**Kick-off: radio-controlled tracked slope mower and sprayer with a dozer blade**

Orchard owners and bank-maintenance contractors mow and spray ground that is too steep for a tractor. Today people walk it with knapsacks. They want one machine that does both jobs while the operator stands clear.

**Use**
- Carry 200 L of spray liquid. Spray at 15 bar and at least 6 L/min, past both tracks, through the G1/4 nozzles that customers stock.
- Work on 20° slopes, any way round, with a full tank. Reach 4 km/h on the level.
- Mow at least 700 mm wide, at heights from 20 to 180 mm set by radio. Thick grass takes about 10 kW; we want an hour of it between refills or charges.
- The dozer blade must stand the tracks' full pull.
- Radio control at 150 m. One stop button on the machine must stop travel, cutter and pump.

**Limits**
- For the trailer: 1,400 mm wide, 1,750 long and 1,550 high with the spray gear stowed; 550 kg dry.
- Stowed or at work, the spray gear must survive a 150 N snag at its end.
- Blade tips no faster than the 96.5 m/s of ISO 5395.
- 24 V electrics, to suit customers' chargers and accessories.
- Rain, dust, wet grass, thrown stones and crop chemicals.

**Business**
- 200 machines a year.
- Works cost no more than €9,000.

We are a farm-machinery builder with the usual fabrication, machining, welding and coating shop. Local suppliers offer castings, forgings, pressings, heat treatment, plating, rubber and plastic mouldings, and electronics. The power source, the layout and the way each job is done are open.

---

**What the slope and the tank ask**

1. *Design mass.* I aim at 450 kg dry, well under the limit of 550. I size the drives for 480 kg dry and 680 kg full, so that growth doesn't cost us the slope.

2. *Climbing force.* At 20° the weight pulls back with 680 × 9.81 × sin 20° = 2,280 N. Rolling resistance at a tenth of the load on the ground adds 630 N. The total is 2,910 N.

3. *Abuse.* The tracks can push the dozer blade, or the deck, against a stump with all their pull. That pull sizes the blade's actuators and the deck's guides.

**An hour of thick grass without a heavy battery**

4. *Petrol engine with a generator.* A sealed 12 V, 33 Ah battery stores 396 Wh in 10 kg, so 10 kWh would weigh 250 kg. Lithium would fit the mass, but at about €250/kWh it takes €2,500 of our €9,000. A 27 hp engine turns the cutter and a 3.5 kW generator. Two lead batteries cover starting and peaks.

5. *Engine on the deck.* An engine on the frame would need a belt that follows at least 160 mm of deck travel. Bolted to the deck, its crankshaft carries the cutter directly. The lift must then raise about 104 kg, or 1,020 N. Two 2,500 N actuators on 100 mm levers and 170 mm arms give 2 × 2,500 × 100/170 = 2,940 N with the arms level, and about 2,700 N at worst.

**Fitting cutter and tank inside the trailer's limits**

6. *Cutter between the tracks.* Ahead of them, a 700 mm deck would break the length limit. Tracks 180 wide at 1,040 centres leave 860. The deck takes 820 and the blades sweep 800. At 2,200 rpm the tips run at 230 rad/s × 0.4 m = 92 m/s.

7. *Tank above the engine.* Behind the machine, 200 L in a box 1,100 × 500 would add 364 mm and make it about 1,940 long. On four posts it adds no length, but it raises the mass. With the dry machine's centre taken at 450 and the water's at 790, the whole lies at 550. It tips about the track centres at atan(520/550) = 43°.

8. *Rotationally moulded HDPE tank.* It resists the chemicals, and its mould is cheap enough for 200 a year; a blow mould is not. The walls are 5 mm, with upright grooves that stiffen them and take the tie rods.

**Torque at each sprocket**

9. *Need against supply.* Nine teeth at 72 mm pitch give 648 mm a turn, a radius of 103 mm. The slope asks 2,910 × 0.103/2 = 150 N m. A 6.4 N m motor through a 30:1 reducer at 92 % gives 177 N m. Capped at 10 N m it gives 276 N m, or 5,350 N from both tracks.

10. *Brake.* The reducer doesn't lock itself, so each motor has a 6 N m spring-applied brake: 6 × 30 = 180 N m against the 118 N m that the weight asks.

11. *Shaft.* The peak pull plus 1 kN of track tension loads the sprocket with 3.7 kN, 55 mm outside the outer bearing. That bearing takes 6.8 kN at peak. At rated torque it sees 5 kN, which a 6006 of about 13 kN carries for some 2,300 h at full speed.

**Guiding a deck that may hit a stump**

12. *Two posts hold it fore and aft.* Four links carry its weight and keep it from pitching. Against a stump in the middle, each 30 mm post takes 2.7 kN. With the deck lowest the stress is 2,675 × 210/2,651 = 212 MPa, inside C45's 305. A 25 mm post would yield. The bushes are short and loose, so that the deck can lean a degree without wedging.

13. *Dozer blade.* With its edge on the ground, full pull acts 135 mm below the pivot: 720 N m, and the blade's weight adds about 100. Two actuators on about 170 mm there give 850 N m, and they lock at 6,000 N each. A torque tube shares a corner load between them.

**Spraying past the tracks, folding inside them**

14. *Booms that are their own pipes.* A separate pipe on a bar would add clips and a second part to snag. A 25 × 25 × 2 stainless tube carries liquid and load: 15 bar bends its walls to 1.5 × 21²/(2 × 2²) = 83 MPa, and a 150 N snag 450 mm out adds 55 MPa. Level, the nozzles lie 643 to 907 from the middle, outside the track's 610. Upright, the booms stay inside it.

15. *Flow.* Six nozzles at 1.2 L/min take 7.2 of the pump's 8 L/min.

**Stopping everything with one button**

16. The button drops the main contactor, the pump relay, the brake coils and the engine's run relay. There is no blade clutch, which saves cost; the blades stop with the engine. But they also turn whenever it runs, even while the machine sprays or climbs onto its trailer. So an electric clutch-brake must go between the belt pulley and the cutter bar, at some cost in money and in depth under the deck. Pulley and bar lie 44 mm apart, and the bar can drop by 20 at most: raised for a 200 mm cut, the deck's post sockets come within 5 mm of the bush housings, and the brief asks for 180. A clutch-brake taller than 64 mm needs a higher frame. Until then a cutter that stands still while the engine runs is missed: a clutch-brake for the engine's 50 N m has to be chosen, and the frame's height worked out from it. The model that follows doesn't have it. That, the reducers' rating, and the changes and sums left open below hold up the release.

17. *Leads and hoses.* Leads to the deck leave the box through glands, with slack for the lift. Those to the dozer actuators run inside the frame rails. Orange hoses feed the booms at their pivots.

**Making 200 a year**
- Plates and sheets: laser-cut, folded or rolled, then mostly welded. No press tools pay at this volume.
- Frame rails, platform posts and booms: sawn from stock tube.
- Shafts, hubs, wheels and housings: turned from bar.
- Sprockets, cutter bar and the dozer blade's edge: 450 HB wear steel. Swing blades: hardened 42CrMo4.
- Bought: engine, generator, motors, reducers, brakes, actuators, tracks, pump, valves and most electrics.
- Welded carbon steel is powder-coated; most small turned parts are zinc-plated, and guide posts and seal sleeves chromed.

**Assembly and service**
1. Weld and coat frame, beams, deck, dozer blade, platform and booms.
2. Fit wheels and idlers to the beams, and the beams to the frame.
3. Fit reducers, motors, brakes and sprockets; lever on the tracks and tension them.
4. Wire the open control box; hook on its cover.
5. Fit the guide bushes and the lift's cranks to the frame. Build the deck complete, raise it into its bushes, tighten their housings where the posts set them, and pin on the links.
6. Bolt in the fuel tank, pin on the dozer blade, then fit the actuators of lift and blade.
7. Build the spray module on a bench, bolt it on with four bolts, plug it in and test it with water.

For service, four bolts free the cutter bar and two more the belt cover, the generator slides to tension its belt, and the blade edge unbolts.

**Check against the brief**
- 200 L: met at nominal size only. The shell encloses some 214 L, but the filler ring hangs 25 mm below the inside of the top and traps air there: 0.553 m² × 365 mm = 202 L go in on the level. A tank 20 mm lower would take only 191 L. A moulding 1 % undersize holds 6 L less, so the tank must become about 10 mm taller before its mould is cut. Full on a 20° slope, the lid lies under liquid, so its vent has a valve that lets air in but no liquid out. The lid may still weep: to be tested.
- 15 bar, 6 L/min, G1/4, past both tracks: met at 7.2 L/min. It sprays to the sides, not ahead.
- 20° full: met uphill, 177 against 150 N m. The generator alone sustains about 2.8 km/h there. Grip on wet grass, side tipping and turning on the slope: to be tested. Facing downhill, the centre of mass moves 550 × tan 20° = 200 mm towards the front road wheels; whether it stays behind them under braking has to be worked out. The engine's maker must confirm its lubrication at a steady 20°.
- 4 km/h: met. The motors allow 5 on 28 V, about 4.4 on 24 V.
- Mowing: met, 800 wide, 10 to 200 high, of which the clutch-brake may take the top 20. With 10 kW at the blades, the engine's 11.5 kW (50 N m at 2,200 rpm) leaves 1.5 kW for the generator, so long climbs in thick grass drain the batteries. The speed to which the controllers must then fold back is still to be calculated.
- One hour: met on the level, where 7.5 L at 11.5 kW × 0.4 L/kWh lasts 1.6 h. On a steady 20° side slope an estimated two thirds of the fuel reaches the outlet, enough for barely an hour: to be tested. If it falls short, the tank must grow.
- Dozer blade under full pull: met by the actuators at ground level, where they lock at 2 × 6,000 N × 0.17 m = 2,040 N m against 820. The stress in arms and pivots isn't shown yet and needs its own sum. Dug in 14 mm, the pull asks about 800 N m and the blade's weight another 100, against the actuators' 850; they then hold but can't lift. Full pull on one corner: to be tested.
- Deck against a stump: the posts hold if it is hit in the middle. A stump right in front of one post could put most of the 5.35 kN on it and bend it: all of it gives 424 MPa against 305. The posts must be thicker, with bushes and sockets to suit.
- Reducers: missed on paper, as the 276 N m peak exceeds their 200 N m rating. The supplier must confirm it. The brakes hold through these gears, so if he can't, reducers rated for 276 N m must take their place, with room made for them; the model has neither. Capping the motors to suit the 200 wouldn't do: at an estimated friction of 0.6, turning on the spot at 20° takes 0.6 × 6,270 N × 0.69 m/4 = 650 N m, which adds 64 N m to the 150 at a sprocket.
- 150 m radio: the receiver is rated 200 m; to be tested.
- Stop button: met by the circuit; blade run-down to be tested.
- Size: met, 1,226 wide over the track tensioners, about 1,575 long with the dozer blade down, 1,310 high.
- Dry mass: 450 to 480 kg estimated; to be weighed.
- 150 N snag at the ends of the boom tubes: met in the boom, 138 MPa with pressure against 304's 190. Not shown in its pivot: 171 MPa and 11 from the disc spring come too close to that 190, before the weld's notch. It needs a stronger stud. All six nozzles are plain, at some loss of reach: on a bent lance past the boom's end, 150 N × 0.1 m would give about 320 MPa in its 8 mm brass tube and bend it.
- Tip speed: met, 92.2 m/s at the blades' corners, with the governor sealed at 2,200 rpm. At 2,300 they would run at 96.4, and 4 rpm more would break the limit. Now about 100 rpm are left for the governor's overspeed, which is to be tested.
- 24 V: met, with two 12 V batteries in series and three 24 V sockets.
- Weather and chemicals: to be tested. So are thrown stones, against which the deck has 5 mm rubber flaps front and rear.
- €9,000: not costed, which must be done before release. Petrol with lead batteries, laser-cut parts and the moulded tank serve it; the clutch-brake adds to it.

design.py (build123d, millimetres) builds the pieces and their assembly, and ends with product, the parts list, where each made piece names the folder of its shop programs. Its other words: bodies: what moves as one, the first standing still; joins: how the copies of a body hold; joints: a tree, each at 0 in the pose drawn; stops: copies that meet at the end of a range; loops: pins that close a linkage; couples: gears, screws, belts and cables; rolls: how it runs on the floor; cables: drawn only; order: each copy with the way it comes from, and how far; show: about six seconds of the product at work; along: threaded on before the wire is fixed; digs: goes into the ground; carries: the load of its use; yearly: how many are made in a year; spec: the ratings, loads, sizes and flows of such a product; drives: what moves each axis; tools: tool points with their payload. Part 1 of 5:

FILE: design.py
"""Radio-controlled tracked slope mower with a dozer blade and a 200 L spray module.

x runs to the machine's right, y forward from the platform's rear edge, z up from the floor.
Of a pair, copy 1 is the left one. A size along x is a distance from the middle of the machine.
"""

import math

from build123d import *


SIDES = (-1, 1)
LEAD_IN = 0.8  # chamfer on shaft ends and seats
EDGE_R = 3  # on the corners of cut plates

# ---- ISO metric fasteners
PITCH = {3: 0.5, 4: 0.7, 5: 0.8, 6: 1, 8: 1.25, 10: 1.5, 12: 1.75}
CLEAR = {3: 3.4, 4: 4.5, 5: 5.5, 6: 6.6, 8: 9, 10: 11, 12: 13.5}
HEXAGON = {3: (5.5, 2, 2.4, 4), 4: (7, 2.8, 3.2, 5), 5: (8, 3.5, 4.7, 6.2), 6: (10, 4, 5.2, 7), 8: (13, 5.3, 6.8, 9.5), 10: (16, 6.4, 8.4, 11.4), 12: (18, 7.5, 10.8, 14.4)}  # flats, head, nut, lock nut
CAP_HEAD = {4: (7, 3), 5: (8.5, 4), 6: (10, 5)}  # ISO 4762: head, key
ROUND_HEAD = {3: (5.6, 2.4, 2), 4: (7.6, 2.2, 2.5), 6: (10.5, 3.3, 4)}  # ISO 7045 and 7380: head, height, key; a cross recess is drawn as a key socket
SHOULDER = {12: (18, 9, 10, 6), 16: (24, 11, 12, 8)}  # shoulder screws, with heads as ISO 7379: head, its height, thread, key
RING_WASHER, BUSH_WASHER = (4.3, 12, 1), (6.4, 17, 3)  # ISO 7093 M4 and DIN 7349 M6
PIN_THREAD_L, NUT_THREAD_L = 12, 16  # into a plate, and through a nut
PIN_D, PIVOT_D = 12, 16  # shoulders of the link pins, and of the pivots of cranks and dozer blade
PIN_HOLE, DOZER_PIVOT_HOLE = 12.1, 16.5
SHORT_PIN_L, LONG_PIN_L, FRONT_PIVOT_L = 12, 60, 55

# ---- rubber track 180 x 72 x 37
TRACK_X, TRACK_W, TRACK_PITCH, TRACK_LINKS = 520, 180, 72, 37
BAND_T, CORD_DEPTH, LUG_H = 16, 7, 18
LUG_FOOT, LUG_TOP, LUG_SWEEP, LUG_X = 38, 20, 18, (19, 38, 62)  # width at foot and top; how far the outer end trails; start and the two knees
WINDOW = (22, 42)  # takes a sprocket tooth
GUIDE_X, GUIDE_H, GUIDE_L = (11, 27), 22, 26
SPROCKET_Y, IDLER_Y, END_WHEEL_Z, END_WHEEL_R = -365, 636, 180, 96
ROAD_R, ROAD_Y = 60, (-215, 15, 245, 475)
ROAD_Z = LUG_H + BAND_T + ROAD_R

# ---- track beam and wheels
BEAM_W, BEAM_T, BEAM_Z, BEAM_Y = 140, 6, (66, 220), (-245, 672)
BEAM_WEB_END, BEAM_NOSE_Z, BEAM_RISE_Y = 470, 146, (510, 600)
BEAM_WINDOW, BEAM_WINDOW_Y, BEAM_WINDOW_Z = (130, 56), (-40, 130, 300), 152
BEAM_INSIDE = BEAM_W - 2 * BEAM_T
BOSS_D = 28
REAR_BOSSES, FRONT_BOSSES = ((-220, 180), (-150, 180), (-150, 115)), ((420, 180), (420, 115), (530, 150))
WHEEL_BEARING = (25, 33.6, 52, 15)  # 6205: bore, inner ring, outside, width
WHEEL_W, WHEEL_BORE, WHEEL_WAIST_D, WHEEL_WAIST_W = 100, 44, 66, 62
SEAT_GRIP, SEAT_PLAY = 0.02, 0.02  # the turning ring is tight, the standing one slides
SPACER_D, SPACER_BORE = 32, 26
SPACER_L = (BEAM_INSIDE - WHEEL_W) / 2
BEARING_SPAN = WHEEL_W - 2 * WHEEL_BEARING[3]
ROAD_AXLE_L, AXLE_THREAD_L = BEAM_INSIDE - 0.6, 24
IDLER_PLAY = 1  # end play of an idler with its spacers, so that it slides between the beam's coated sides
IDLER_W, IDLER_SPAN = WHEEL_W - IDLER_PLAY, BEARING_SPAN - IDLER_PLAY
IDLER_HUB_D, DISC_T, DISC_HOLE_D, DISC_HOLE_R = 64, 12, 32, 66
IDLER_AXLE_L, IDLER_SLOT_W, IDLER_TRAVEL = 184, 25.4, (-42, 8)
TENSION_X, TENSION_LUG, TENSION_BOLT_L = 81, (30, 68, 8), 110

# ---- track drive
TEETH, TOOTH_TIP_R, TOOTH_FOOT, TOOTH_TIP = 9, 110, 32, 14
SPROCKET_BORE, SPROCKET_BOLT_R, SPROCKET_WINDOW_D = 42.4, 35, 26
HUB_D, HUB_PILOT_D, HUB_X = 90, 42, (485, 535)
SHAFT_BEARING = (30, 38.4, 55, 13)  # 6006
SHAFT_SEAL, SEAL_GRIP = (35, 47, 7), 0.2  # DIN 3760
SHAFT_BEARING_X, SEAL_X = (392, 458), 475
SHAFT_X, SHAFT_STEP_X, SHAFT_COLLAR_D, SHAFT_END_D, REDUCER_BORE = (280, 534), 388, 36, 28, 25
KEY, KEY_SINK, KEYWAY_RISE = (8, 7), 4, 3.3  # DIN 6885
REDUCER_KEY_L, HUB_KEY_L, HUB_KEY_X = 70, 45, 509.5
END_WASHER, HUB_BOLT_DEPTH = (38, 5), 22
HOUSING_D, HOUSING_FLANGE_D, HOUSING_FLANGE_T, HOUSING_PILOT, HOUSING_END_X = 72, 114, 20, (70, 3), 483
CIRCLIP = (58, 2, 2.15)  # DIN 472 for a 55 bore: groove diameter, ring, groove width
REDUCER_W, REDUCER_R, REDUCER_BOLT_R, WORM_OFFSET, REDUCER_RATIO = 112, 68, 47.5, 63, 30  # size 63 hypoid reducer, with the faces of a worm reducer of that size
WORM_CASE, WORM_D, WORM_WHEEL_D, REDUCER_TOP = 76, 25, 100, 77
MOTOR_FLANGE, MOTOR_FLANGE_T, MOTOR_BOLT_R, MOTOR_D, MOTOR_L, MOTOR_SHAFT_D = 100, 10, 57.5, 96, 162, 14
BRAKE_D, BRAKE_L, BRAKE_BOLT_R, BRAKE_DISC = 87, 36, 36, (62, 6)

# ---- frame
FRAME_X, PLATE_T = 406, 12  # inner face and thickness of cheeks and front legs
RAIL, RAIL_WALL, RAIL_Z, RAIL_FRONT_Y = (40, 60), 3, 420, 740
RAIL_X, RAIL_TOP, RAIL_BOTTOM = FRAME_X - RAIL[0] / 2, RAIL_Z + RAIL[1] / 2, RAIL_Z - RAIL[1] / 2
BOSS_L = TRACK_X - BEAM_W / 2 - FRAME_X - PLATE_T
REDUCER_X = FRAME_X - HOUSING_FLANGE_T - REDUCER_W / 2
MOTOR_Y, MOTOR_Z = SPROCKET_Y + WORM_OFFSET, END_WHEEL_Z + REDUCER_TOP
BRACKET_T = 12
RAIL_PLUG = (4, 14, 8)  # closes a rail's front end: flange, depth, hole for the lead
FOOT_Z = 95  # lower edge of cheeks and legs
CHEEK_NOSE = ((-120, FOOT_Z, 15), (-120, 210, 30), (-160, 310, 60), (-120, RAIL_BOTTOM, 15), (-120, RAIL_TOP, 15), (-166, RAIL_TOP, 12), (-166, 545, 22))
CHEEK_BOLTS = ((-228, 340), (-228, 472))  # they close the M10 holes for accessories
LEG_OUTLINE = ((400, FOOT_Z, 15), (635, FOOT_Z, 20), (635, 200, 30), (700, 300, 30), (RAIL_FRONT_Y, RAIL_BOTTOM, 15), (RAIL_FRONT_Y, RAIL_TOP, EDGE_R), (530, RAIL_TOP, EDGE_R), (530, RAIL_BOTTOM, 30), (395, 215, 30))
LEG_WINDOW = ((555, 370, 10), (450, 240, 10), (560, 240, 10), (620, 370, 10))

# ---- control box
BOX_REAR_Y, BOX_FRONT_Y, BOX_TOP_Z, BOX_SLOPE, LEDGE_Z = -470, -246, 547, 100, 400
SKIN_T, WALL_T = 2, 3
FOLD_Z, SKIRT_FOOT, SKIRT_LIP = 258, (-443, 143), 36
ARCH_TOP_Z, ARCH_X, ARCH_R = 263, (200, 290), 60
COVER_SCREW_X, COVER_SCREW_Z, COVER_HOLE_Z = 381, 412, 398
COVER_LIP, LIP_PLAY, COVER_SEAL = 16, 4, (10, 4)  # the lip hooks over the front wall; a 6 mm foam strip, squeezed
STRIP, FLOOR_FLANGE = (40, 6), 30  # behind the three cover screws, and at the floor's rear edge
SIDE_LAP = 20
GUARD_X, GUARD_Z, GUARD_SCREW_X, GUARD_SCREW_DOWN, GUARD_SCREW_Z = (292, 404), 100, 348, 22, 140
VENT_AT, FAN, FAN_HOLES, VENT_T, VENT_SLOT = (-296, 466), (80, 25), 71.5, 1.5, (66, 6.5, 8.5)  # slot: length, width, pitch
BAY_X, BAY_GROMMET_AT, BAY_GROMMET = 250, (-325, 485), (40, 48, 56)  # walls that part the two motor bays from batteries and electronics
OUTLET_AT, OUTLET_SLOT = (350, -408), (84, 8, 16)  # each bay's air leaves through the floor, over its reducer
SIDE_SOCKETS = ((-368, 473), (-368, 428))
PANEL_DOWN = 50  # row of devices, down the slope from its top edge
SOCKET_X, METER_X, BREAKER_X, BUTTON_X, KEY_SWITCH_X, STOP_Y = -107, -10, 119, 230, 321, -330
PANEL_HOLE, SOCKET_HOLE, SOCKET_SCREWS = 22.3, 24.5, 42  # IEC 60947-5-1 for the 22 mm devices
METER, METER_BODY = (48, 29), (45, 26, 20)
BREAKER, BREAKER_NOSE, BREAKER_SCREWS, BREAKER_WINDOW = (36, 80, 50), 45, 56, (37, 50)  # DIN 43880, two modules
BREAKER_STRAP_W, BREAKER_STRAP_Z, BREAKER_STRAP_SCREWS = 50, (478, 508), (28, 488)  # it holds the breaker in the box, so that the cover comes off without it
BATTERY, BATTERY_Y, BATTERY_GAP = (195, 130, 155), -378, 0.4
STRAP_W, STRAP_FOOT, TRAY_LIP, BATTERY_PAD = 40, 28, 20, 7  # a 10 mm foam pad, squeezed
FLOOR_Z, STRIP_Z = ARCH_TOP_Z + WALL_T, LEDGE_Z + 5
BATTERY_FUSE = (20, 24)
CONTROLLER_AT, CONTROLLER, CONTROLLER_SCREWS = (-410, 360), (95, 150, 45), (70, 130)  # on a bay's wall, at (y, z)
# units on the inside of the front wall: place (x, z), size (x, z, depth), span of their screws
CONTACTOR_AT, CONTACTOR, CONTACTOR_SCREWS = (55, 320), (60, 60, 48), 44
FUSE_AT, FUSE, FUSE_SCREWS = (-5, 482), (150, 90, 40), 130
DRIVE_FUSE_AT, DRIVE_FUSE, DRIVE_FUSE_SCREWS = (200, 480), (84, 70, 32), 64
DRIVER_AT, DRIVER, DRIVER_SCREWS = (-85, 310), (120, 70, 30), 100
RELAY_AT, RELAY, RELAY_SCREWS = (-205, 295), (44, 34, 32), 30
RECEIVER_AT, RECEIVER, RECEIVER_SCREWS = (119, 452), (52, 30, 16), 38
BOARD_AT, BOARD, BOARD_HOLES, STANDOFF_H = (-170, 482), (140, 90, 1.6), (130, 80), 12
PLUG_ROW, PLUG_PITCH = 35, 15  # two rows of keyed plugs on the board
PLUG_ROWS = (("left brake", "left drive", "pump", "supply", "contactor", "engine", "right drive", "right brake"), ("fan", "meter", "stop", "start", "key", "actuators", "receiver"))
PLUGS = {name: ((k - (len(row) - 1) / 2) * PLUG_PITCH, s * PLUG_ROW) for s, row in zip(SIDES, PLUG_ROWS) for k, name in enumerate(row)}
AERIAL_AT, AERIAL_STUD_L, MODULE_SOCKET_AT, GLAND_HOLE = (119, 522), 10, (-225, 375), 20.4
GLANDS = {"left lift": (-185, 405), "minus": (-165, 360), "generator": (135, 345), "starter": (170, 345), "engine": (205, 345), "right lift": (220, 405)}
GROMMET_AT, GROMMET = (380, 412), (8, 12, 17)  # leads into the frame rail: bore, hole, flange

# ---- deck lift
CUT_RANGE, CUT_H = (10, 200), 105  # cutting height, and as it stands
CRANK_Y, LEVER_L, TIE_R, ARM_L, LINK_L = (140, 480), 100, 62, 170, 202
CRANK_T, CRANK_HUB_R, CRANK_END_R, LINK_T, LINK_W, OUTER_LEVER_T = 12, 24, 16, 10, 28, 8
TIE_T, TIE_WASHER = 8, (13, 24, 2.5)  # washers ISO 7089 M12 hold a tie bar off the crank's arm, which swings past it
BRIDGE_AT, BRIDGE_R, BRIDGE_SPACER = (18, 122), 14, (22, 12)  # ties crank and outer lever into a fork
BUSH_GRIP = 0.04
SLEEVE_D, SLEEVE_L, BUSH = 25, 49, (16, 18, 17, 24, 1)  # bush: bore, outside, length, flange, its thickness
CRANK_X = RAIL_X - SLEEVE_L / 2 - BUSH[4] - 0.5  # its outer face
ACTUATOR_Y, ACTUATOR_Z, TAB_T = -190, RAIL_Z + LEVER_L, 8
EYE_W, EYE_R, GEAR_CASE, GEAR_CASE_H, TUBE_D, TUBE_END, ROD_D, ROD_L = 38, 14, (26, 110), 56, 36, 225, 22, 230
ACTUATOR_MOTOR_AT, ACTUATOR_MOTOR_D, ACTUATOR_MOTOR_L, ACTUATOR_SPAN = 72, 48, 116, (270, 390)
ACTUATOR_CLOCK = (0, -135, 0, 0)  # each motor's turn about its tube, from inward
GUIDE_AT, GUIDE_D, GUIDE_L_POST = (294, 165), 30, 300
GUIDE_BUSH, GUIDE_PLAY = (42, 25), 0.5  # short, so that a post may lean 1 degree in it
GUIDE_HOUSING, GUIDE_FLANGE, GUIDE_BOLT_R = (54, 28), (90, 10), 36
GUIDE_FLOAT = 3  # a housing is set to its post before its screws are tightened
SOCKET_D, SOCKET_H = 50, 55
DECK_RIB, RIB_SLOT, RIB_SLOT_AT = (228, 52, 8), (24, 24), 145  # length, height, thickness; the slot lets a deck pin and its key pass
GUIDE_BRACKET = ((FRAME_X, 170, EDGE_R), (FRAME_X, 255, EDGE_R), (290, 255, 30), (236, 200, 30), (236, 30, 10), (282, 30, 10), (336, 120, 20), (336, 170, 4))
CORNER_BRACKET = ((FRAME_X, 600, EDGE_R), (FRAME_X, RAIL_FRONT_Y, EDGE_R), (200, RAIL_FRONT_Y, EDGE_R), (200, 700, 10), (240, 636, 20), (366, 600, 10))

# ---- deck, engine and cutter
DECK_Y, DECK_R, DECK_T, DECK_H, SKIRT_T = 180, 410, 5, 90, 3  # the deck passes between the tracks
DECK_Z, SKIRT_DROP = CUT_H + DECK_H, 4  # skirt and flaps reach below the blades
MOUTH_ANGLE, MOUTH_H, HOOD_R, HOOD_T, HOOD_LIP = 55, 52, 460, 4, 24  # the flaps hang 60 outside the blades, further than their free length
FLAP_T, FLAP_BOLT_ANGLES, FLAP_BOLT_EDGE, CLAMP_W = 5, range(-51, 52, 17), 10, 20
FLAP_SLITS, SLIT_PITCH, SLIT_ANGLE = 12, 8.5, 0.5
LUG_Y, DECK_LUG_W = (5, 345), 40
LUG_PIN_Z = RAIL_Z - math.sqrt(LINK_L**2 - (LUG_Y[0] - CRANK_Y[0] + ARM_L) ** 2)
ENGINE_BOLT_R, CRANKSHAFT_D, CRANKSHAFT_KEY, CRANKSHAFT_BOLT = 127, 25.4, 6.35, (11.11, 1.27)  # SAE J609; 7/16-20 UNF
CRANKSHAFT_L = 80.2  # 3 5/32 inch below the mounting face
SHROUD_Z, FAN_GUARD_R, ENGINE_H, DIPSTICK_AT = (180, 255), 100, 292, (-160, -110)
SILENCER_L, SILENCER_Y, SILENCER_Z, SILENCER_R = 260, (300, 375), (20, 115), 30
TAIL_PIPE_D, TAIL_PIPE_R, TAIL_PIPE_LEG, TAIL_PIPE_ANGLE = 28, 28, 30, 60  # it blows forward, between the right track and the dozer's actuator
SHIELD_GAP, SHIELD_T, SHIELD_LAP, SHIELD_FOOT = 10, 1, 15, (16, 180)  # it reaches past the silencer's ends and back; diameter and span of its feet
BELT_SPAN, BELT_Z, BELT, BELT_PITCH_DOWN, BELT_ANGLE = 296, 71, (12.7, 10), 2.8, 38  # ISO 4184 section SPA
GROOVE_W, GROOVE_DEPTH, ENGINE_GROOVE_ANGLE, GENERATOR_GROOVE_ANGLE = 11, 13.8, 38, 34  # ISO 4183 for SPA; the width is at the pitch diameter
ENGINE_PULLEY_D, GENERATOR_PULLEY_D, PULLEY_Z = 125, 90, (60, 82)  # pitch diameters; heights above the cutting plane
PULLEY_RECESS = (42, 8)  # for the generator pulley's washer and bolt
BELT_COVER_W, BELT_COVER_Y, BELT_COVER_Z, COVER_BOSS_D, COVER_BOSS_Y = 152, (-368, 78), 50, 16, (-205, -110)  # it shuts belt and pulleys off from the blades
GENERATOR_D, GENERATOR_H, GENERATOR_EARS, GENERATOR_SHAFT_D, GENERATOR_SLIDE = 190, 76, (220, 80), 19, (-10, 20)  # back to tension the belt, forward to fit it
BAR_PILOT = (41.7, 7)  # on the hub; it centres the bar
BAR, BAR_Z, BAR_BOLT_R, BAR_BORE, BLADE_HUB_D = (100, 60, 10), 6, 33, 42, 90  # bar: width in the middle and at the ends, thickness
CUT_W, BLADE_PIVOT_R, BLADE, BLADE_BEVEL, BLADE_LAND, BLADE_PIN_D = 800, 250, (60, 5), 25, 0.6, 20

# ---- fuel tank, 7.5 L
FUEL_X, FUEL_Y, FUEL_Z, FILLER_X, FILLER_Y = 330, (-174, -62), (376, 488), -192, -111
NECK_D, NECK_PITCH, NECK_BORE, NECK_H, NECK_THREAD_L, CAP_D = 45, 2, 39, 18, 14, 60
FUEL_BRACKET, FUEL_PAD, FUEL_BOLT_Y = (70, 26), (28, 8), (-132, -90)
SPIGOT_AT, SPIGOT = (0, 389), (20, 12)  # the outlet lies in the middle
BAFFLE_X, BAFFLE_H, BAFFLE_NOTCH = 45, 70, 4  # two baffles keep a well of fuel over the outlet on a side slope

# ---- dozer blade
DOZER_W, DOZER_T, DOZER_R, DOZER_CORNER_R = 1220, 4, 160, 70
DOZER_BACK = ((1015, 412), (955, 270), (1030, 124))  # top edge, knee, lower edge
WEAR_STRIP, WEAR_LAP, WEAR_BOLTS, WEAR_BOLT_PITCH = (80, 8), 60, 6, 220
DOZER_PIVOT, DOZER_RANGE, ARM_END_R = (600, 135), (-16, 23), 28  # raised, it clears a 34 degree bank
DOZER_RAM_X, DOZER_TOP_PIN, DOZER_LOW_PIN, FORK_GAP = 160, (790, 474), (775, 135), 40
TORQUE_TUBE_AT, TORQUE_TUBE = (910, 215), (48.3, 3.2)  # shares a load on one corner between the two actuators

# ---- spray module
PLATFORM, PLATFORM_Z, PLATFORM_RIM = (1100, 800), 600, 32
SQUARE, SQUARE_WALL, POST_X, POST_Y, POST_FOOT = 30, 2, 258, (52, 664), (40, 12)
JOIST_Z = PLATFORM_Z - SKIN_T - SQUARE / 2
HOOP_D, HOOP_WALL, HOOP_X, HOOP_Y, HOOP_Z, HOOP_R = 20, 1.5, 537, (25, 779), 743, 50
UPRIGHT_D, UPRIGHT_X, UPRIGHT_Y = 14, 325, (210, 590)
PEG, PEG_Y = (12, 40), 705  # on the left rail, for a hose
TANK, TANK_Y, TANK_WALL, TANK_R = (930, 620, 400), 358, 5, 14
TANK_GROOVE, TANK_GROOVE_X, END_GROOVE, END_GROOVE_Y = (56, 15), 215, (80, 10), -62
FLOOR_RIB, FLOOR_RIB_PITCH = (40, 8, 500), 180  # radius, depth and length of the four ribs that stiffen the floor
WELL, WELL_Y, FILLER_D, RING_SCREW_R = (244, 16), -40, 200, 109
SUMP, SUMP_Y, SUMP_R, SUMP_DRAFT, SUMP_PLAY = (96, 140, 45), 210, 24, 4, 8  # it hangs through the platform, ahead of the engine
SUMP_PORTS, RETURN_PORT, PORT_HOLE = ((0, SUMP_Y - 30), (0, SUMP_Y + 30)), (110, 300), 27  # outlet and drain, and the return: G3/4
HOSE_GROMMET_AT, HOSE_GROMMET = (-410, 709), (26, 32, 40)  # the suction hose comes up here
HOLD_DOWN, HOLD_DOWN_L, TIE_ROD_L = (50, 15, 3), 650, 470
CRUSH_SLEEVE = (16, 12)  # outside and bore, where a tie rod passes through a joist
HOOK, HOOK_T, HOOK_ANGLE = (92, 50), 4, 47
BOOM_X, BOOM_Y, BOOM_PIVOT_Z, BOOM, BOOM_WALL, BOOM_Z = 483, 710, 860, 25, 2, (-200, 450)
NOZZLE_Z, G14, PIPE_BOSS = (160, 292, 424), (13.16, 1.337), (18, 11)  # with a boom level, all lie outside the track; ISO 228 G1/4
BAND_Z, BOOM_BAND = 252, (4.8, 1.3)
QUADRANT_R, QUADRANT_HUB_R, QUADRANT_T, LOCK_R, LOCK_PIN_D, STOP_R, STOP_SLOT_W, FRICTION = 66, 18, 5, 55, 6, 29, 10.2, (36, 2)
BOOM_RANGE, BOOM_SPRING_H = (-1, 91), 1.75  # the stops lie just beyond the two locked places; the disc spring as pressed
BOOM_PORT_D, BOOM_BRACKET_T, BOOM_POST_TOP, STUD = 8, 12, 825, (16, 18, 40)  # stud: journal, its length, whole length
POST_DRAIN_D, POST_DRAIN_Z = 6, 7  # lets the rain out of a boom post, just above its weld
PUMP_AT, PUMP_FEET, STRAINER_AT, REGULATOR_AT, UNIT_FEET = (0, 735), (120, 70), (-230, 752), (292, 752), 70
SUCTION_BORE, PRESSURE_BORE, HOSE_BORE, HOSE_WALL, CLIP_W = 13, 10, 8, 3, 12  # hoses: suction and return, pump to regulator, booms and fuel

ADD, CUT = Mode.ADD, Mode.SUBTRACT
PLANES = {"X": Plane.YZ, "Y": Plane.XZ, "Z": Plane.XY}


# ---------------------------------------------------------------- features that many pieces share


def polar(radius, degrees):
    return radius * math.cos(math.radians(degrees)), radius * math.sin(math.radians(degrees))


def ring(radius, count, first=0):
    return [polar(radius, first + 360 * k / count) for k in range(count)]


def grid(width, height, middle=(0, 0)):
    return [(middle[0] + a * width / 2, middle[1] + b * height / 2) for a in SIDES for b in SIDES]


def pair(span, middle=(0, 0)):
    return [(middle[0] + a * span / 2, middle[1]) for a in SIDES]


def about(size, middle=0):
    return middle - size / 2, middle + size / 2


def outline(corners):
    """A face through corners (u, v), or (u, v, radius) where they are rounded."""
    turns = []
    for before, corner, after in zip([corners[-1], *corners], corners, [*corners[1:], corners[0]]):
        point, radius = Vector(corner[:2]), corner[2] if len(corner) > 2 else 0
        back, on = (Vector(before[:2]) - point).normalized(), (Vector(after[:2]) - point).normalized()
        half = math.radians(back.get_angle(on)) / 2
        run, rise = radius / math.tan(half), radius / math.sin(half) - radius
        turns.append((point + back * run, point + (back + on).normalized() * rise, point + on * run) if radius else (point,))
    edges = []
    for turn, following in zip(turns, [*turns[1:], turns[0]]):
        if len(turn) == 3:
            edges.append(Edge.make_three_point_arc(*turn))
        if (turn[-1] - following[0]).length > 1e-6:
            edges.append(Edge.make_line(turn[-1], following[0]))
    face = Face(Wire(edges))
    return face if face.normal_at().Z > 0 else -face


def beside(line, distance):
    """The corners of a line that runs at a distance to the left of the given one."""
    ways = [(Vector(b) - Vector(a)).normalized() for a, b in zip(line, line[1:])]
    lefts = [Vector(-w.Y, w.X) for w in ways]
    shifts = [(a + b) / (1 + a.dot(b)) for a, b in zip([lefts[0], *lefts], [*lefts, lefts[-1]])]
    return [(p[0] + s.X * distance, p[1] + s.Y * distance) for p, s in zip(line, shifts)]


def folded(line, thickness, radius):
    """The section of a bent sheet that lies to the left of a line."""
    other = beside(line, thickness)
    left = [(Vector(b) - Vector(a)).cross(Vector(c) - Vector(b)).Z > 0 for a, b, c in zip(line, line[1:], line[2:])]
    near = [(*p, radius + thickness * k) for p, k in zip(line[1:], left)]
    far = [(*p, radius + thickness * (not k)) for p, k in zip(other[1:], left)]
    return outline([line[0], *near, line[-1], other[-1], *far[::-1], other[0]])


def prism(face, span, axis="Z", mode=ADD):
    """Extrudes a flat face over a span of an axis; the face's own two axes are the others, in the order x, y, z."""
    start = -span[1] if axis == "Y" else span[0]
    plane = PLANES[axis].offset(start)
    extrude([plane * f for f in face.faces()], span[1] - span[0], dir=plane.z_dir, mode=mode)


def block(xs, ys, zs, radius=0, axis="Z", mode=ADD):
    """A box between limits, with its edges along the axis rounded."""
    us, vs, span = {"X": (ys, zs, xs), "Y": (xs, zs, ys), "Z": (xs, ys, zs)}[axis]
    prism(outline([(us[i], vs[j], radius) for i, j in ((0, 0), (1, 0), (1, 1), (0, 1))]), span, axis, mode)


def rods(d, span, points=((0, 0),), axis="Z", mode=ADD):
    with BuildSketch() as rounds:
        with Locations(*points):
            Circle(d / 2)
    prism(rounds.sketch, span, axis, mode)


def holes(d, span, points=((0, 0),), axis="Z"):
    rods(d, span, points, axis, CUT)


def turned(profile, mode=ADD):
    """Revolves corners (diameter, z) about the z axis."""
    revolve(Plane.XZ * outline([(p[0] / 2, *p[1:]) for p in profile]), Axis.Z, mode=mode)


def shank(d, start, end):
    """The corners of a diameter from start to end, with a lead-in at the end."""
    return [(d, start), (d, end - math.copysign(LEAD_IN, end - start)), (d - 2 * LEAD_IN, end)]


def seat(d, mouth, floor):
    """The corners of a bore from its chamfered mouth to its floor."""
    return [(d + 2 * LEAD_IN, mouth), (d, mouth + math.copysign(LEAD_IN, floor - mouth)), (d, floor)]


def blind_threads(d, depth, places):
    """Tapped holes that run along -z of each place, drilled three pitches deeper."""
    core, drilled = round(d - PITCH[d], 1), depth + 3 * PITCH[d]
    with BuildPart() as hole:
        turned([(0, 0), (d, 0), (d, -depth), (core, -depth), (core, -drilled), (0, -drilled - 0.3 * core)])
    add([place * hole.part for place in places], mode=CUT)


def hexagon(flats, span, mode=ADD):
    """A hexagon with its corners chamfered, as on a nut."""
    corners, edge = flats / math.cos(math.pi / 6), min(0.06 * flats, (span[1] - span[0]) / 3)
    with BuildPart() as nut:
        prism(outline(ring(corners / 2, 6)), span)
        turned([(0, span[0]), (flats - 0.1, span[0]), (corners + 0.1, span[0] + edge), (corners + 0.1, span[1] - edge), (flats - 0.1, span[1]), (0, span[1])], Mode.INTERSECT)
    add(nut.part, mode=mode)


def key_socket(key, top):
    prism(outline(ring(key / math.sqrt(3), 6)), (top - 0.6 * key, top), mode=CUT)


def lozenge(ends):
    """A link's outline round a row of circles ((u, v), radius)."""
    with BuildSketch() as link:
        for (a, ra), (b, rb) in zip(ends, ends[1:]):
            way = math.degrees(math.atan2(b[1] - a[1], b[0] - a[0]))
            lean = math.degrees(math.acos((ra - rb) / math.dist(a, b)))
            touch = lambda c, r, side: (c[0] + polar(r, way + side * lean)[0], c[1] + polar(r, way + side * lean)[1])
            add(outline([touch(a, ra, -1), touch(b, rb, -1), touch(b, rb, 1), touch(a, ra, 1)]))
        for centre, radius in ends:
            with Locations(centre):
                Circle(radius)
    return link.sketch


def slots(length, width, points, angle, span, axis="Z"):
    with BuildSketch() as cut_outs:
        with Locations(*points):
            SlotCenterToCenter(length, width, rotation=angle)
    prism(cut_outs.sketch, span, axis, CUT)


def box_tube(width, height, wall, length):
    """A length of rectangular tube along z."""
    block(about(width), about(height), (0, length), 1.5 * wall)
    block(about(width - 2 * wall), about(height - 2 * wall), (0, length), 0.5 * wall, mode=CUT)


def keyway(bore, width, rise, span):
    block((0, bore / 2 + rise), about(width), span, mode=CUT)


def frame(origin, z=(0, 0, 1), x=None):
    """A place with its z along a direction."""
    x = x or ((0, 1, 0) if abs(z[0]) > 0.9 else (1, 0, 0))
    return Location(Plane(origin=origin, x_dir=x, z_dir=z))


def across(side, x, y=0, z=0, way=1):
    """On one side of the machine, with z pointing outward (way = 1) or inward."""
    return frame((side * x, y, z), (side * way, 0, 0))


def upright(side, x, thickness, y=0, z=0):
    """For a plate drawn in y and z whose inner face lies at x."""
    return frame((x if side > 0 else -x - thickness, y, z), (1, 0, 0))


def level(side, z, thickness):
    """For a plate drawn in x and y, turned over on the left side."""
    return frame((0, 0, z if side > 0 else z + thickness), (0, 0, side), (side, 0, 0))


def on_wall(x, z, inside=True):
    """On the box's front wall, with z pointing away from it."""
    return frame((x, BOX_FRONT_Y - WALL_T, z), (0, -1, 0)) if inside else frame((x, BOX_FRONT_Y, z), (0, 1, 0))


def on_panel(x, z=0):
    """On the cover's sloping panel, with z pointing out of it."""
    down = PANEL_DOWN / math.sqrt(2)
    return frame((x, BOX_REAR_Y + BOX_SLOPE - down, BOX_TOP_Z - down), (0, -1, 1)) * Pos(0, 0, z)


def bored(d, places, depth):
    """Holes through a wall, along -z of each place."""
    add([place * Solid.make_cylinder(d / 2, depth + 2, Plane.XY.offset(-depth - 1)) for place in places], mode=CUT)


# ---------------------------------------------------------------- frame and control box

LIP_END = (SKIRT_FOOT[0] + SKIRT_LIP / math.sqrt(2), SKIRT_FOOT[1] - SKIRT_LIP / math.sqrt(2))
WALL_Y = BOX_FRONT_Y - WALL_T
LIP_Y, WALL_TOP = BOX_FRONT_Y + LIP_PLAY + SKIN_T, BOX_TOP_Z - SKIN_T - COVER_SEAL[1]
COVER_LINE = [(LIP_Y, BOX_TOP_Z - COVER_LIP), (LIP_Y, BOX_TOP_Z), (BOX_REAR_Y + BOX_SLOPE, BOX_TOP_Z), (BOX_REAR_Y, BOX_TOP_Z - BOX_SLOPE), (BOX_REAR_Y, FOLD_Z), SKIRT_FOOT, LIP_END]
CLINCH_HOLE = 8.7
HOUSING_BOLTS = [(SPROCKET_Y + u, END_WHEEL_Z + v) for u, v in ring(REDUCER_BOLT_R, 4, 45)]
COVER_SCREWS = [(k * COVER_SCREW_X, COVER_SCREW_Z) for k in (-1, 0, 1)]
GUARD_SCREWS = pair(2 * GUARD_SCREW_X, (0, GUARD_SCREW_Z))
BREAKER_STRAP_HOLES = pair(BREAKER_STRAP_SCREWS[0], (BREAKER_X, BREAKER_STRAP_SCREWS[1]))
UNIT_SCREWS = [
    *pair(CONTACTOR_SCREWS, CONTACTOR_AT), *pair(FUSE_SCREWS, FUSE_AT), *pair(DRIVE_FUSE_SCREWS, DRIVE_FUSE_AT), *pair(DRIVER_SCREWS, DRIVER_AT),
    *pair(RELAY_SCREWS, RELAY_AT), *pair(RECEIVER_SCREWS, RECEIVER_AT), *BREAKER_STRAP_HOLES,
]
BREAKER_BACK = on_panel(BREAKER_X, -SKIN_T - BREAKER[2])
BREAKER_HOLES = [(0, s * BREAKER_SCREWS / 2) for s in SIDES]
STRAP_X, STRAP_H = BATTERY[0] + BATTERY_GAP, SKIN_T + BATTERY[2] + BATTERY_PAD
STRAP_SCREWS = pair(2 * (STRAP_X + STRAP_FOOT - 10), (0, BATTERY_Y))


def on_lip(x, z=0):
    """On the underside of the skirt's lip, with z pointing away from it."""
    down = GUARD_SCREW_DOWN / math.sqrt(2)
    return frame((x, SKIRT_FOOT[0] + down, SKIRT_FOOT[1] - down), (0, -1, -1)) * Pos(0, 0, z)


def make_frame_cheek():
    with BuildPart() as cheek:
        heel = (SKIRT_FOOT[0] + SKIRT_FOOT[1] - FOOT_Z, FOOT_Z, 15)
        rear = [(BOX_FRONT_Y, BOX_TOP_Z - SKIN_T, EDGE_R), (BOX_FRONT_Y, LEDGE_Z, EDGE_R), (BOX_REAR_Y, LEDGE_Z, EDGE_R), (BOX_REAR_Y, FOLD_Z, EDGE_R), (*SKIRT_FOOT, EDGE_R), heel]
        prism(outline([*rear, *CHEEK_NOSE]), (0, PLATE_T))
        holes(HOUSING_D + 0.5, (0, PLATE_T), [(SPROCKET_Y, END_WHEEL_Z)])
        holes(CLEAR[8], (0, PLATE_T), HOUSING_BOLTS)
        holes(CLEAR[12], (0, PLATE_T), REAR_BOSSES)
        holes(10, (0, PLATE_T), CHEEK_BOLTS)
        holes(PIN_HOLE, (0, PLATE_T), [(ACTUATOR_Y, ACTUATOR_Z)])
    return cheek.part


def make_front_leg():
    with BuildPart() as leg:
        prism(outline(LEG_OUTLINE), (0, PLATE_T))
        prism(outline(LEG_WINDOW), (0, PLATE_T), mode=CUT)
        holes(CLEAR[12], (0, PLATE_T), FRONT_BOSSES)
        holes(SHOULDER[PIVOT_D][2], (0, PLATE_T), [DOZER_PIVOT])
    return leg.part


def make_frame_rail():
    """Along z, from the box's front wall; its y points down."""
    with BuildPart() as rail:
        box_tube(*RAIL, RAIL_WALL, RAIL_FRONT_Y - BOX_FRONT_Y)
        holes(SLEEVE_D, about(RAIL[0]), [(0, y - BOX_FRONT_Y) for y in CRANK_Y], "X")
    return rail.part


def make_cross_member():
    with BuildPart() as member:
        box_tube(*RAIL, RAIL_WALL, 2 * (FRAME_X - RAIL[0]))
    return member.part


def make_pivot_sleeve():
    half = SLEEVE_L / 2
    with BuildPart() as sleeve:
        turned([*shank(SLEEVE_D - 0.2, 0, half)[1:], *seat(BUSH[1], half, 0)[:2], *seat(BUSH[1], -half, 0)[1::-1], *shank(SLEEVE_D - 0.2, 0, -half)[:0:-1]])
    return sleeve.part


def make_actuator_tab():
    with BuildPart() as tab:
        foot = RAIL_Z - ACTUATOR_Z
        prism(outline([(-32, foot, EDGE_R), (32, foot, EDGE_R), (18, 18, 14), (-18, 18, 14)]), (0, TAB_T))
        holes(PIN_HOLE, (0, TAB_T))
    return tab.part


def make_guide_bracket():
    with BuildPart() as bracket:
        prism(outline(GUIDE_BRACKET), (0, BRACKET_T))
        holes(GUIDE_D + 2 * GUIDE_FLOAT, (0, BRACKET_T), [GUIDE_AT])
        holes(6 + GUIDE_FLOAT, (0, BRACKET_T), [(GUIDE_AT[0] + u, GUIDE_AT[1] + v) for u, v in ring(GUIDE_BOLT_R, 4, 45)])
        holes(CLEAR[12], (0, BRACKET_T), [(POST_X, POST_Y[0])])
    return bracket.part


def make_corner_bracket():
    with BuildPart() as bracket:
        prism(outline(CORNER_BRACKET), (0, BRACKET_T))
        holes(CLEAR[12], (0, BRACKET_T), [(POST_X, POST_Y[1])])
    return bracket.part


def make_ram_lug():
    """Sits on the cross member's front corner, and carries a dozer actuator's upper pin."""
    (y, z), heel = DOZER_TOP_PIN, RAIL_FRONT_Y - RAIL[0] + 5
    with BuildPart() as lug:
        prism(outline([(heel, RAIL_TOP), (RAIL_FRONT_Y, RAIL_TOP), (RAIL_FRONT_Y, RAIL_TOP - 20), (y + 20, z - 14, 14), (y + 20, z + 22, 18), (heel, RAIL_TOP + 24, EDGE_R)]), (0, LINK_T))
        holes(PIN_HOLE, (0, LINK_T), [DOZER_TOP_PIN])
    return lug.part


def make_front_wall():
    low, top, span = GUARD_SCREW_Z - 16, WALL_TOP, (0, WALL_T)
    half = [(GUARD_X[0] - 4, ARCH_TOP_Z, 20), (GUARD_X[0] - 4, low, EDGE_R), (FRAME_X, low), (FRAME_X, top)]
    with BuildPart() as wall:
        prism(outline([*half, *[(-p[0], *p[1:]) for p in half[::-1]]]), span)
        holes(CLINCH_HOLE, span, GUARD_SCREWS)
        holes(CLEAR[6], span, [AERIAL_AT])
        holes(CLEAR[4], span, UNIT_SCREWS)
        holes(3, span, grid(*BOARD_HOLES, BOARD_AT))
        holes(GLAND_HOLE, span, [*GLANDS.values(), MODULE_SOCKET_AT])
        holes(GROMMET[1], span, pair(2 * GROMMET_AT[0], (0, GROMMET_AT[1])))
    return wall.part


def make_box_floor():
    """The motors stand in its two notches."""
    notch = MOTOR_FLANGE / 2 + 2
    with BuildPart() as floor:
        prism(folded([(BOX_REAR_Y + SKIN_T, FLOOR_FLANGE), (BOX_REAR_Y + SKIN_T, 0), (WALL_Y, 0)], WALL_T, WALL_T), about(2 * FRAME_X), "X")
        for s in SIDES:
            block(about(2 * notch, s * REDUCER_X), (MOTOR_Y - notch, BOX_FRONT_Y + 10), (0, WALL_T), EDGE_R, mode=CUT)
        length, width, pitch = OUTLET_SLOT
        slots(length - width, width, [(s * OUTLET_AT[0] + (k - 2.5) * pitch, OUTLET_AT[1]) for s in SIDES for k in range(6)], 90, (0, WALL_T))
        holes(CLINCH_HOLE, (0, WALL_T), STRAP_SCREWS)
    return floor.part


def box_side():
    top, knee, eave = beside(COVER_LINE, SKIN_T)[1:4]
    prism(outline([(WALL_Y, LEDGE_Z - SIDE_LAP), (WALL_Y, top[1]), (*knee, SKIN_T), (*eave, SKIN_T), (eave[0], LEDGE_Z - SIDE_LAP)]), (0, WALL_T))
    holes(FAN[0] - 4, (0, WALL_T), [VENT_AT])
    holes(CLEAR[4], (0, WALL_T), grid(FAN_HOLES, FAN_HOLES, VENT_AT))


def make_left_box_side():
    with BuildPart() as side:
        box_side()
        holes(SOCKET_HOLE, (0, WALL_T), SIDE_SOCKETS)
        holes(CLEAR[3], (0, WALL_T), [p for at in SIDE_SOCKETS for p in pair(SOCKET_SCREWS, at)])
    return side.part


def make_right_box_side():
    with BuildPart() as side:
        box_side()
    return side.part


def make_bay_wall():
    """Keeps the motor's heat and the fan's dust from batteries and board, and carries a drive controller."""
    knee, eave = beside(COVER_LINE, BOX_TOP_Z - WALL_TOP)[2:4]
    with BuildPart() as wall:
        prism(outline([(WALL_Y, FLOOR_Z), (WALL_Y, WALL_TOP), (*knee, EDGE_R), (*eave, EDGE_R), (eave[0], FLOOR_Z, 2 * EDGE_R)]), (0, WALL_T))
        block((BOX_REAR_Y, BOX_REAR_Y + SKIN_T + STRIP[1] + 1), about(STRIP[0] + 2, STRIP_Z), (0, WALL_T), mode=CUT)
        holes(BAY_GROMMET[1], (0, WALL_T), [BAY_GROMMET_AT])
        holes(CLEAR[4], (0, WALL_T), grid(*CONTROLLER_SCREWS, CONTROLLER_AT))
    return wall.part


def make_vent_grille():
    with BuildPart() as grille:
        block(about(FAN[0] + 2), about(FAN[0] + 2), (0, VENT_T), EDGE_R)
        length, width, pitch = VENT_SLOT
        slots(length - width, width, [(0, pitch * k) for k in range(-3, 4)], 0, (0, VENT_T))
        holes(CLEAR[4], (0, VENT_T), grid(FAN_HOLES, FAN_HOLES))
    return grille.part


def make_cover_strip():
    with BuildPart() as strip:
        block(about(2 * (FRAME_X - WALL_T)), about(STRIP[0], STRIP_Z), (0, STRIP[1]))
        holes(6, (0, STRIP[1]), COVER_SCREWS)
    return strip.part


def make_box_cover():
    """Top, sloping panel, rear face and skirt in one sheet; the arch lies between the corners that shield the reducers."""
    lean = math.degrees(math.atan2(SKIRT_FOOT[0] - BOX_REAR_Y, FOLD_Z - SKIRT_FOOT[1]))
    fold = Plane(origin=(0, BOX_REAR_Y, FOLD_Z), x_dir=(1, 0, 0), z_dir=(0, -1, 0)).rotated((lean / 2, 0, 0))
    crown, depth = ARCH_TOP_Z - FOLD_Z, SKIRT_FOOT[1] - FOLD_Z + 8
    with BuildPart() as cover:
        prism(folded(COVER_LINE, SKIN_T, SKIN_T), about(2 * FRAME_X), "X")
        half = [(ARCH_X[1], 2 * depth), (ARCH_X[1], depth, 15), (ARCH_X[0], crown, ARCH_R)]
        extrude(fold * outline([*half, *[(-p[0], *p[1:]) for p in half[::-1]]]), 70, both=True, mode=CUT)
        holes(CLEAR[6], (BOX_REAR_Y, BOX_REAR_Y + SKIN_T), [*COVER_SCREWS, (0, COVER_HOLE_Z)], "Y")
        bored(CLINCH_HOLE, [on_lip(s * GUARD_SCREW_X) for s in SIDES], SKIN_T)
        holes(PANEL_HOLE, (BOX_TOP_Z - SKIN_T, BOX_TOP_Z), [(0, STOP_Y)])
        bored(PANEL_HOLE, [on_panel(BUTTON_X), on_panel(KEY_SWITCH_X)], SKIN_T)
        bored(SOCKET_HOLE, [on_panel(SOCKET_X)], SKIN_T)
        bored(CLEAR[3], [on_panel(x) for x, _ in pair(SOCKET_SCREWS, (SOCKET_X, 0))], SKIN_T)
        with Locations(on_panel(METER_X)):
            Box(METER_BODY[0] + 0.4, METER_BODY[1] + 0.4, 4 * SKIN_T, mode=CUT)
        with Locations(on_panel(BREAKER_X) * Pos(0, (BREAKER_NOSE + 1 - BREAKER_WINDOW[1]) / 2)):  # longer below, for the lift that unhooks the lip
            Box(*BREAKER_WINDOW, 4 * SKIN_T, mode=CUT)
    return cover.part


def make_gear_guard():
    """Closes the underside of a reducer."""
    start = beside([SKIRT_FOOT, LIP_END], -SKIN_T)[0]
    top, knee = (start[0] + 8, start[1] - 8), (start[0] + start[1] - GUARD_Z, GUARD_Z)
    with BuildPart() as guard:
        line = [top, knee, (BOX_FRONT_Y + SKIN_T, GUARD_Z), (BOX_FRONT_Y + SKIN_T, GUARD_SCREW_Z + 12)]
        prism(folded(line, SKIN_T, SKIN_T), about(GUARD_X[1] - GUARD_X[0]), "X")
        bored(CLEAR[6], [on_lip(0, SKIN_T), on_wall(0, GUARD_SCREW_Z, False) * Pos(0, 0, SKIN_T)], SKIN_T)
    return guard.part


def make_battery_tray():
    half = BATTERY[1] / 2 + 2 * SKIN_T
    with BuildPart() as tray:
        prism(folded([(-half, TRAY_LIP), (-half, 0), (half, 0), (half, TRAY_LIP)], SKIN_T, SKIN_T), about(2 * STRAP_X - 4), "X")
    return tray.part


def make_battery_strap():
    line = [(-STRAP_X - STRAP_FOOT, 0), (-STRAP_X, 0), (-STRAP_X, STRAP_H), (STRAP_X, STRAP_H), (STRAP_X, 0), (STRAP_X + STRAP_FOOT, 0)]
    with BuildPart() as strap:
        prism(folded(line, SKIN_T, SKIN_T), about(STRAP_W), "Y")
        holes(CLEAR[6], (0, SKIN_T), [(x, 0) for x, _ in STRAP_SCREWS])
    return strap.part

def make_breaker_strap():
    """Reaches from the front wall to behind the breaker."""
    (low, top), back = BREAKER_STRAP_Z, BREAKER_BACK.position
    end = (BREAKER_BACK * Pos(0, -BREAKER[1] / 2)).position
    with BuildPart() as strap:
        prism(folded([(WALL_Y, low), (WALL_Y, top), (back.Y + top - back.Z, top), (end.Y, end.Z)], WALL_T, WALL_T), about(BREAKER_STRAP_W, BREAKER_X), "X")
        holes(4, (WALL_Y - WALL_T, WALL_Y), BREAKER_STRAP_HOLES, "Y")
        bored(CLEAR[4], [BREAKER_BACK * Pos(*p) for p in BREAKER_HOLES], WALL_T)
    return strap.part


def make_control_board():
    """Reads the receiver, and works the contactor, brakes, pump, starter and drive controllers."""
    with BuildPart() as board:
        block(about(BOARD[0]), about(BOARD[1]), (0, BOARD[2]))
        holes(3.2, (0, BOARD[2]), grid(*BOARD_HOLES))
    return board.part


# ---------------------------------------------------------------- running gear and track drive


def make_beam_side():
    (low, top), (rear, front), span = BEAM_Z, BEAM_Y, (0, BEAM_T)
    nose = [(BEAM_RISE_Y[0], low, 30), (BEAM_RISE_Y[1], BEAM_NOSE_Z, 30), (front, BEAM_NOSE_Z), (front, top - BEAM_T)]
    travel = IDLER_TRAVEL[1] - IDLER_TRAVEL[0] - (IDLER_SLOT_W - WHEEL_BEARING[0])
    with BuildPart() as side:
        prism(outline([(rear, top - BEAM_T), (rear, low, 20), *nose]), span)
        holes(CLEAR[12], span, [(y, ROAD_Z) for y in ROAD_Y])
        slots(BEAM_WINDOW[0] - BEAM_WINDOW[1], BEAM_WINDOW[1], [(y, BEAM_WINDOW_Z) for y in BEAM_WINDOW_Y], 0, span)
        slots(travel, IDLER_SLOT_W, [(IDLER_Y + sum(IDLER_TRAVEL) / 2, END_WHEEL_Z)], 0, span)
    return side.part


def make_beam_top():
    with BuildPart() as top:
        block(about(BEAM_W - BEAM_T), (BEAM_Y[0], BEAM_WEB_END), (0, BEAM_T), EDGE_R)
    return top.part


def make_beam_boss():
    with BuildPart() as boss:
        turned([(12, 0), *shank(BOSS_D, BOSS_L, 0)[:0:-1], *shank(BOSS_D, 0, BOSS_L)[1:], (12, BOSS_L)])
    return boss.part


def make_tension_lug():
    with BuildPart() as lug:
        block(about(TENSION_LUG[0], -3), about(TENSION_LUG[1]), (0, TENSION_LUG[2]), EDGE_R)
        holes(CLEAR[10], (0, TENSION_LUG[2]))
    return lug.part


def wheel_inside(width, span):
    """From the upper end to the lower one: two bearing seats with a shoulder behind each."""
    upper = [*seat(WHEEL_BEARING[2] - SEAT_GRIP, width / 2, span / 2), (WHEEL_BORE, span / 2)]
    return [*upper, *[(d, -z) for d, z in upper[::-1]]]


def make_road_wheel():
    """Its two rims run on either side of the track's guide lugs."""
    upper = [(WHEEL_WAIST_D, WHEEL_WAIST_W / 2), (2 * ROAD_R, WHEEL_WAIST_W / 2), (2 * ROAD_R, WHEEL_W / 2 - 2), (2 * ROAD_R - 4, WHEEL_W / 2)]
    with BuildPart() as wheel:
        turned([*[(d, -z) for d, z in upper[::-1]], *upper, *wheel_inside(WHEEL_W, BEARING_SPAN)])
    return wheel.part


def make_road_axle():
    upper = [(SPACER_D, BEARING_SPAN / 2), *shank(WHEEL_BEARING[0] - SEAT_PLAY, BEARING_SPAN / 2, ROAD_AXLE_L / 2), (0, ROAD_AXLE_L / 2)]
    with BuildPart() as axle:
        turned([*[(d, -z) for d, z in upper[::-1]], *upper])
        blind_threads(12, AXLE_THREAD_L, [frame((0, 0, s * ROAD_AXLE_L / 2), (0, 0, s)) for s in SIDES])
    return axle.part


def make_wheel_spacer():
    with BuildPart() as spacer:
        rods(SPACER_D, (0, SPACER_L))
        holes(SPACER_BORE, (0, SPACER_L))
    return spacer.part


def make_bearing_spacer():
    with BuildPart() as spacer:
        rods(SPACER_D, about(IDLER_SPAN))
        holes(SPACER_BORE, about(IDLER_SPAN))
    return spacer.part


def make_idler_hub():
    with BuildPart() as hub:
        turned([*shank(IDLER_HUB_D, 0, -IDLER_W / 2)[:0:-1], *shank(IDLER_HUB_D, 0, IDLER_W / 2)[1:], *wheel_inside(IDLER_W, IDLER_SPAN)])
    return hub.part


def make_idler_disc():
    with BuildPart() as disc:
        rods(2 * END_WHEEL_R, (0, DISC_T))
        holes(IDLER_HUB_D + 0.3, (0, DISC_T))
        holes(DISC_HOLE_D, (0, DISC_T), ring(DISC_HOLE_R, 6))
    return disc.part


def make_idler_axle():
    d, half = WHEEL_BEARING[0] - SEAT_PLAY, IDLER_AXLE_L / 2
    with BuildPart() as axle:
        turned([(0, -half), *shank(d, 0, -half)[:0:-1], *shank(d, 0, half)[1:], (0, half)])
        holes(10, about(d), [(0, s * TENSION_X) for s in SIDES], "X")
    return axle.part


def make_sprocket():
    with BuildPart() as sprocket:
        with BuildSketch():
            Circle(END_WHEEL_R)
            with PolarLocations(0, TEETH, 90):
                add(outline([(END_WHEEL_R - 4, -TOOTH_FOOT / 2), (TOOTH_TIP_R, -TOOTH_TIP / 2, 4), (TOOTH_TIP_R, TOOTH_TIP / 2, 4), (END_WHEEL_R - 4, TOOTH_FOOT / 2)]))
        extrude(amount=DISC_T)
        holes(SPROCKET_BORE, (0, DISC_T))
        holes(CLEAR[10], (0, DISC_T), ring(SPROCKET_BOLT_R, 4, 45))
        holes(SPROCKET_WINDOW_D, (0, DISC_T), ring(DISC_HOLE_R + 2, TEETH, 90))
    return sprocket.part


HUB_L, HUB_FLANGE_T = HUB_X[1] - HUB_X[0], TRACK_X - DISC_T / 2 - HUB_X[0]


def make_sprocket_hub():
    with BuildPart() as hub:
        outside = [*shank(HUB_D, HUB_FLANGE_T, 0)[::-1], *shank(HUB_PILOT_D, HUB_FLANGE_T, HUB_L)]
        turned([*outside, *seat(SHAFT_END_D, HUB_L, 0)[:2], *seat(SHAFT_END_D, 0, HUB_L)[1::-1]])
        keyway(SHAFT_END_D, KEY[0], KEYWAY_RISE, (0, HUB_L))
        holes(10, (0, HUB_FLANGE_T), ring(SPROCKET_BOLT_R, 4, 45))
    return hub.part


SHAFT_KEYS = ((REDUCER_X, REDUCER_KEY_L, REDUCER_BORE), (HUB_KEY_X, HUB_KEY_L, SHAFT_END_D))  # middle, length, diameter


def make_drive_shaft():
    """Along z, with z as the distance from the machine's middle."""
    journal, collar = SHAFT_BEARING[0] + SEAT_GRIP / 2, (SHAFT_BEARING_X[0] + SHAFT_BEARING[3], SHAFT_BEARING_X[1])
    step = HUB_X[0] - 1  # short of the hub, which bears on the seal's sleeve
    inner = [(SHAFT_COLLAR_D, collar[0]), *shank(journal, collar[0], SHAFT_STEP_X), *shank(REDUCER_BORE - SEAT_PLAY, SHAFT_STEP_X, SHAFT_X[0]), (0, SHAFT_X[0])]
    outer = [(SHAFT_COLLAR_D, collar[1]), (journal, collar[1]), (journal, step - 1.3), (journal - 0.6, step), *shank(SHAFT_END_D - SEAT_PLAY, step, SHAFT_X[1]), (0, SHAFT_X[1])]
    with BuildPart() as shaft:
        turned([*inner[::-1], *outer])
        for middle, length, d in SHAFT_KEYS:
            slots(length - KEY[0], KEY[0], [(0, middle)], 90, (d / 2 - KEY_SINK, d), "X")
        blind_threads(10, HUB_BOLT_DEPTH, [Pos(0, 0, SHAFT_X[1])])
    return shaft.part


SEAL_SLEEVE_X = SHAFT_BEARING_X[1] + SHAFT_BEARING[3]
SEAL_SLEEVE_L = HUB_X[0] - SEAL_SLEEVE_X


def make_seal_sleeve():
    """The seal's lip runs on it, and the end bolt clamps it between hub and bearing."""
    bore = SHAFT_BEARING[0] + 0.1
    with BuildPart() as sleeve:
        turned([(bore, 0), *shank(SHAFT_SEAL[0], SEAL_SLEEVE_L, 0)[:0:-1], (SHAFT_SEAL[0], SEAL_SLEEVE_L), (bore, SEAL_SLEEVE_L)])
    return sleeve.part


def make_bearing_housing():
    """Its flange lies between cheek and reducer. Along z, with z as the distance from the machine's middle."""
    flange, bore = FRAME_X - HOUSING_FLANGE_T, SHAFT_BEARING[2]
    start, clip, shoulder = flange - HOUSING_PILOT[1], SHAFT_BEARING_X[0], SHAFT_BEARING_X[1] + SHAFT_BEARING[3]
    outside = [*shank(HOUSING_PILOT[0] - 0.05, flange, start)[::-1], (HOUSING_FLANGE_D, flange), (HOUSING_FLANGE_D, FRAME_X), *shank(HOUSING_D, FRAME_X, HOUSING_END_X)]
    groove = [(bore, clip), (CIRCLIP[0], clip), (CIRCLIP[0], clip - CIRCLIP[2]), (bore, clip - CIRCLIP[2])]
    with BuildPart() as housing:
        turned([*outside, *seat(SHAFT_SEAL[1], HOUSING_END_X, shoulder), (bore, shoulder), *groove, *seat(bore, start, clip)[1::-1]])
        holes(CLEAR[8], (flange, FRAME_X), ring(REDUCER_BOLT_R, 4, 45))
    return housing.part


def make_end_washer():
    """Hardened and tempered: it carries its bolt's preload across the hub's bore."""
    with BuildPart() as washer:
        rods(END_WASHER[0], (0, END_WASHER[1]))
        holes(11.5, (0, END_WASHER[1]))
    return washer.part


# ---------------------------------------------------------------- deck lift


def make_bell_crank():
    """The lever stands up from the pivot and the arm points to the rear."""
    with BuildPart() as crank:
        prism(lozenge([(BRIDGE_AT, BRIDGE_R), ((0, LEVER_L), CRANK_END_R), ((0, 0), CRANK_HUB_R), ((-ARM_L, 0), CRANK_END_R)]), (0, CRANK_T))
        holes(CLEAR[10], (0, CRANK_T), [BRIDGE_AT])
        holes(SHOULDER[PIVOT_D][2], (0, CRANK_T))
        holes(SHOULDER[PIN_D][2], (0, CRANK_T), [(0, LEVER_L), (0, TIE_R), (-ARM_L, 0)])
    return crank.part


def make_outer_lever():
    with BuildPart() as lever:
        prism(lozenge([((0, 0), CRANK_HUB_R - 4), ((0, LEVER_L), CRANK_END_R), (BRIDGE_AT, BRIDGE_R)]), (0, OUTER_LEVER_T))
        holes(CLEAR[10], (0, OUTER_LEVER_T), [BRIDGE_AT])
        holes(PIVOT_D, (0, OUTER_LEVER_T))
        holes(PIN_HOLE, (0, OUTER_LEVER_T), [(0, LEVER_L)])
    return lever.part


FORK_W = 2 * (RAIL_X - CRANK_X)


def make_bridge_spacer():
    """Clamped between crank and outer lever, so that the two share the actuator's push."""
    with BuildPart() as spacer:
        rods(BRIDGE_SPACER[0], (0, FORK_W))
        holes(BRIDGE_SPACER[1], (0, FORK_W))
    return spacer.part


def link(length, thickness):
    prism(lozenge([((0, 0), LINK_W / 2), ((length, 0), LINK_W / 2)]), (0, thickness))
    holes(PIN_HOLE, (0, thickness), [(0, 0), (length, 0)])


def make_tie_bar():
    with BuildPart() as bar:
        link(CRANK_Y[1] - CRANK_Y[0], TIE_T)
    return bar.part
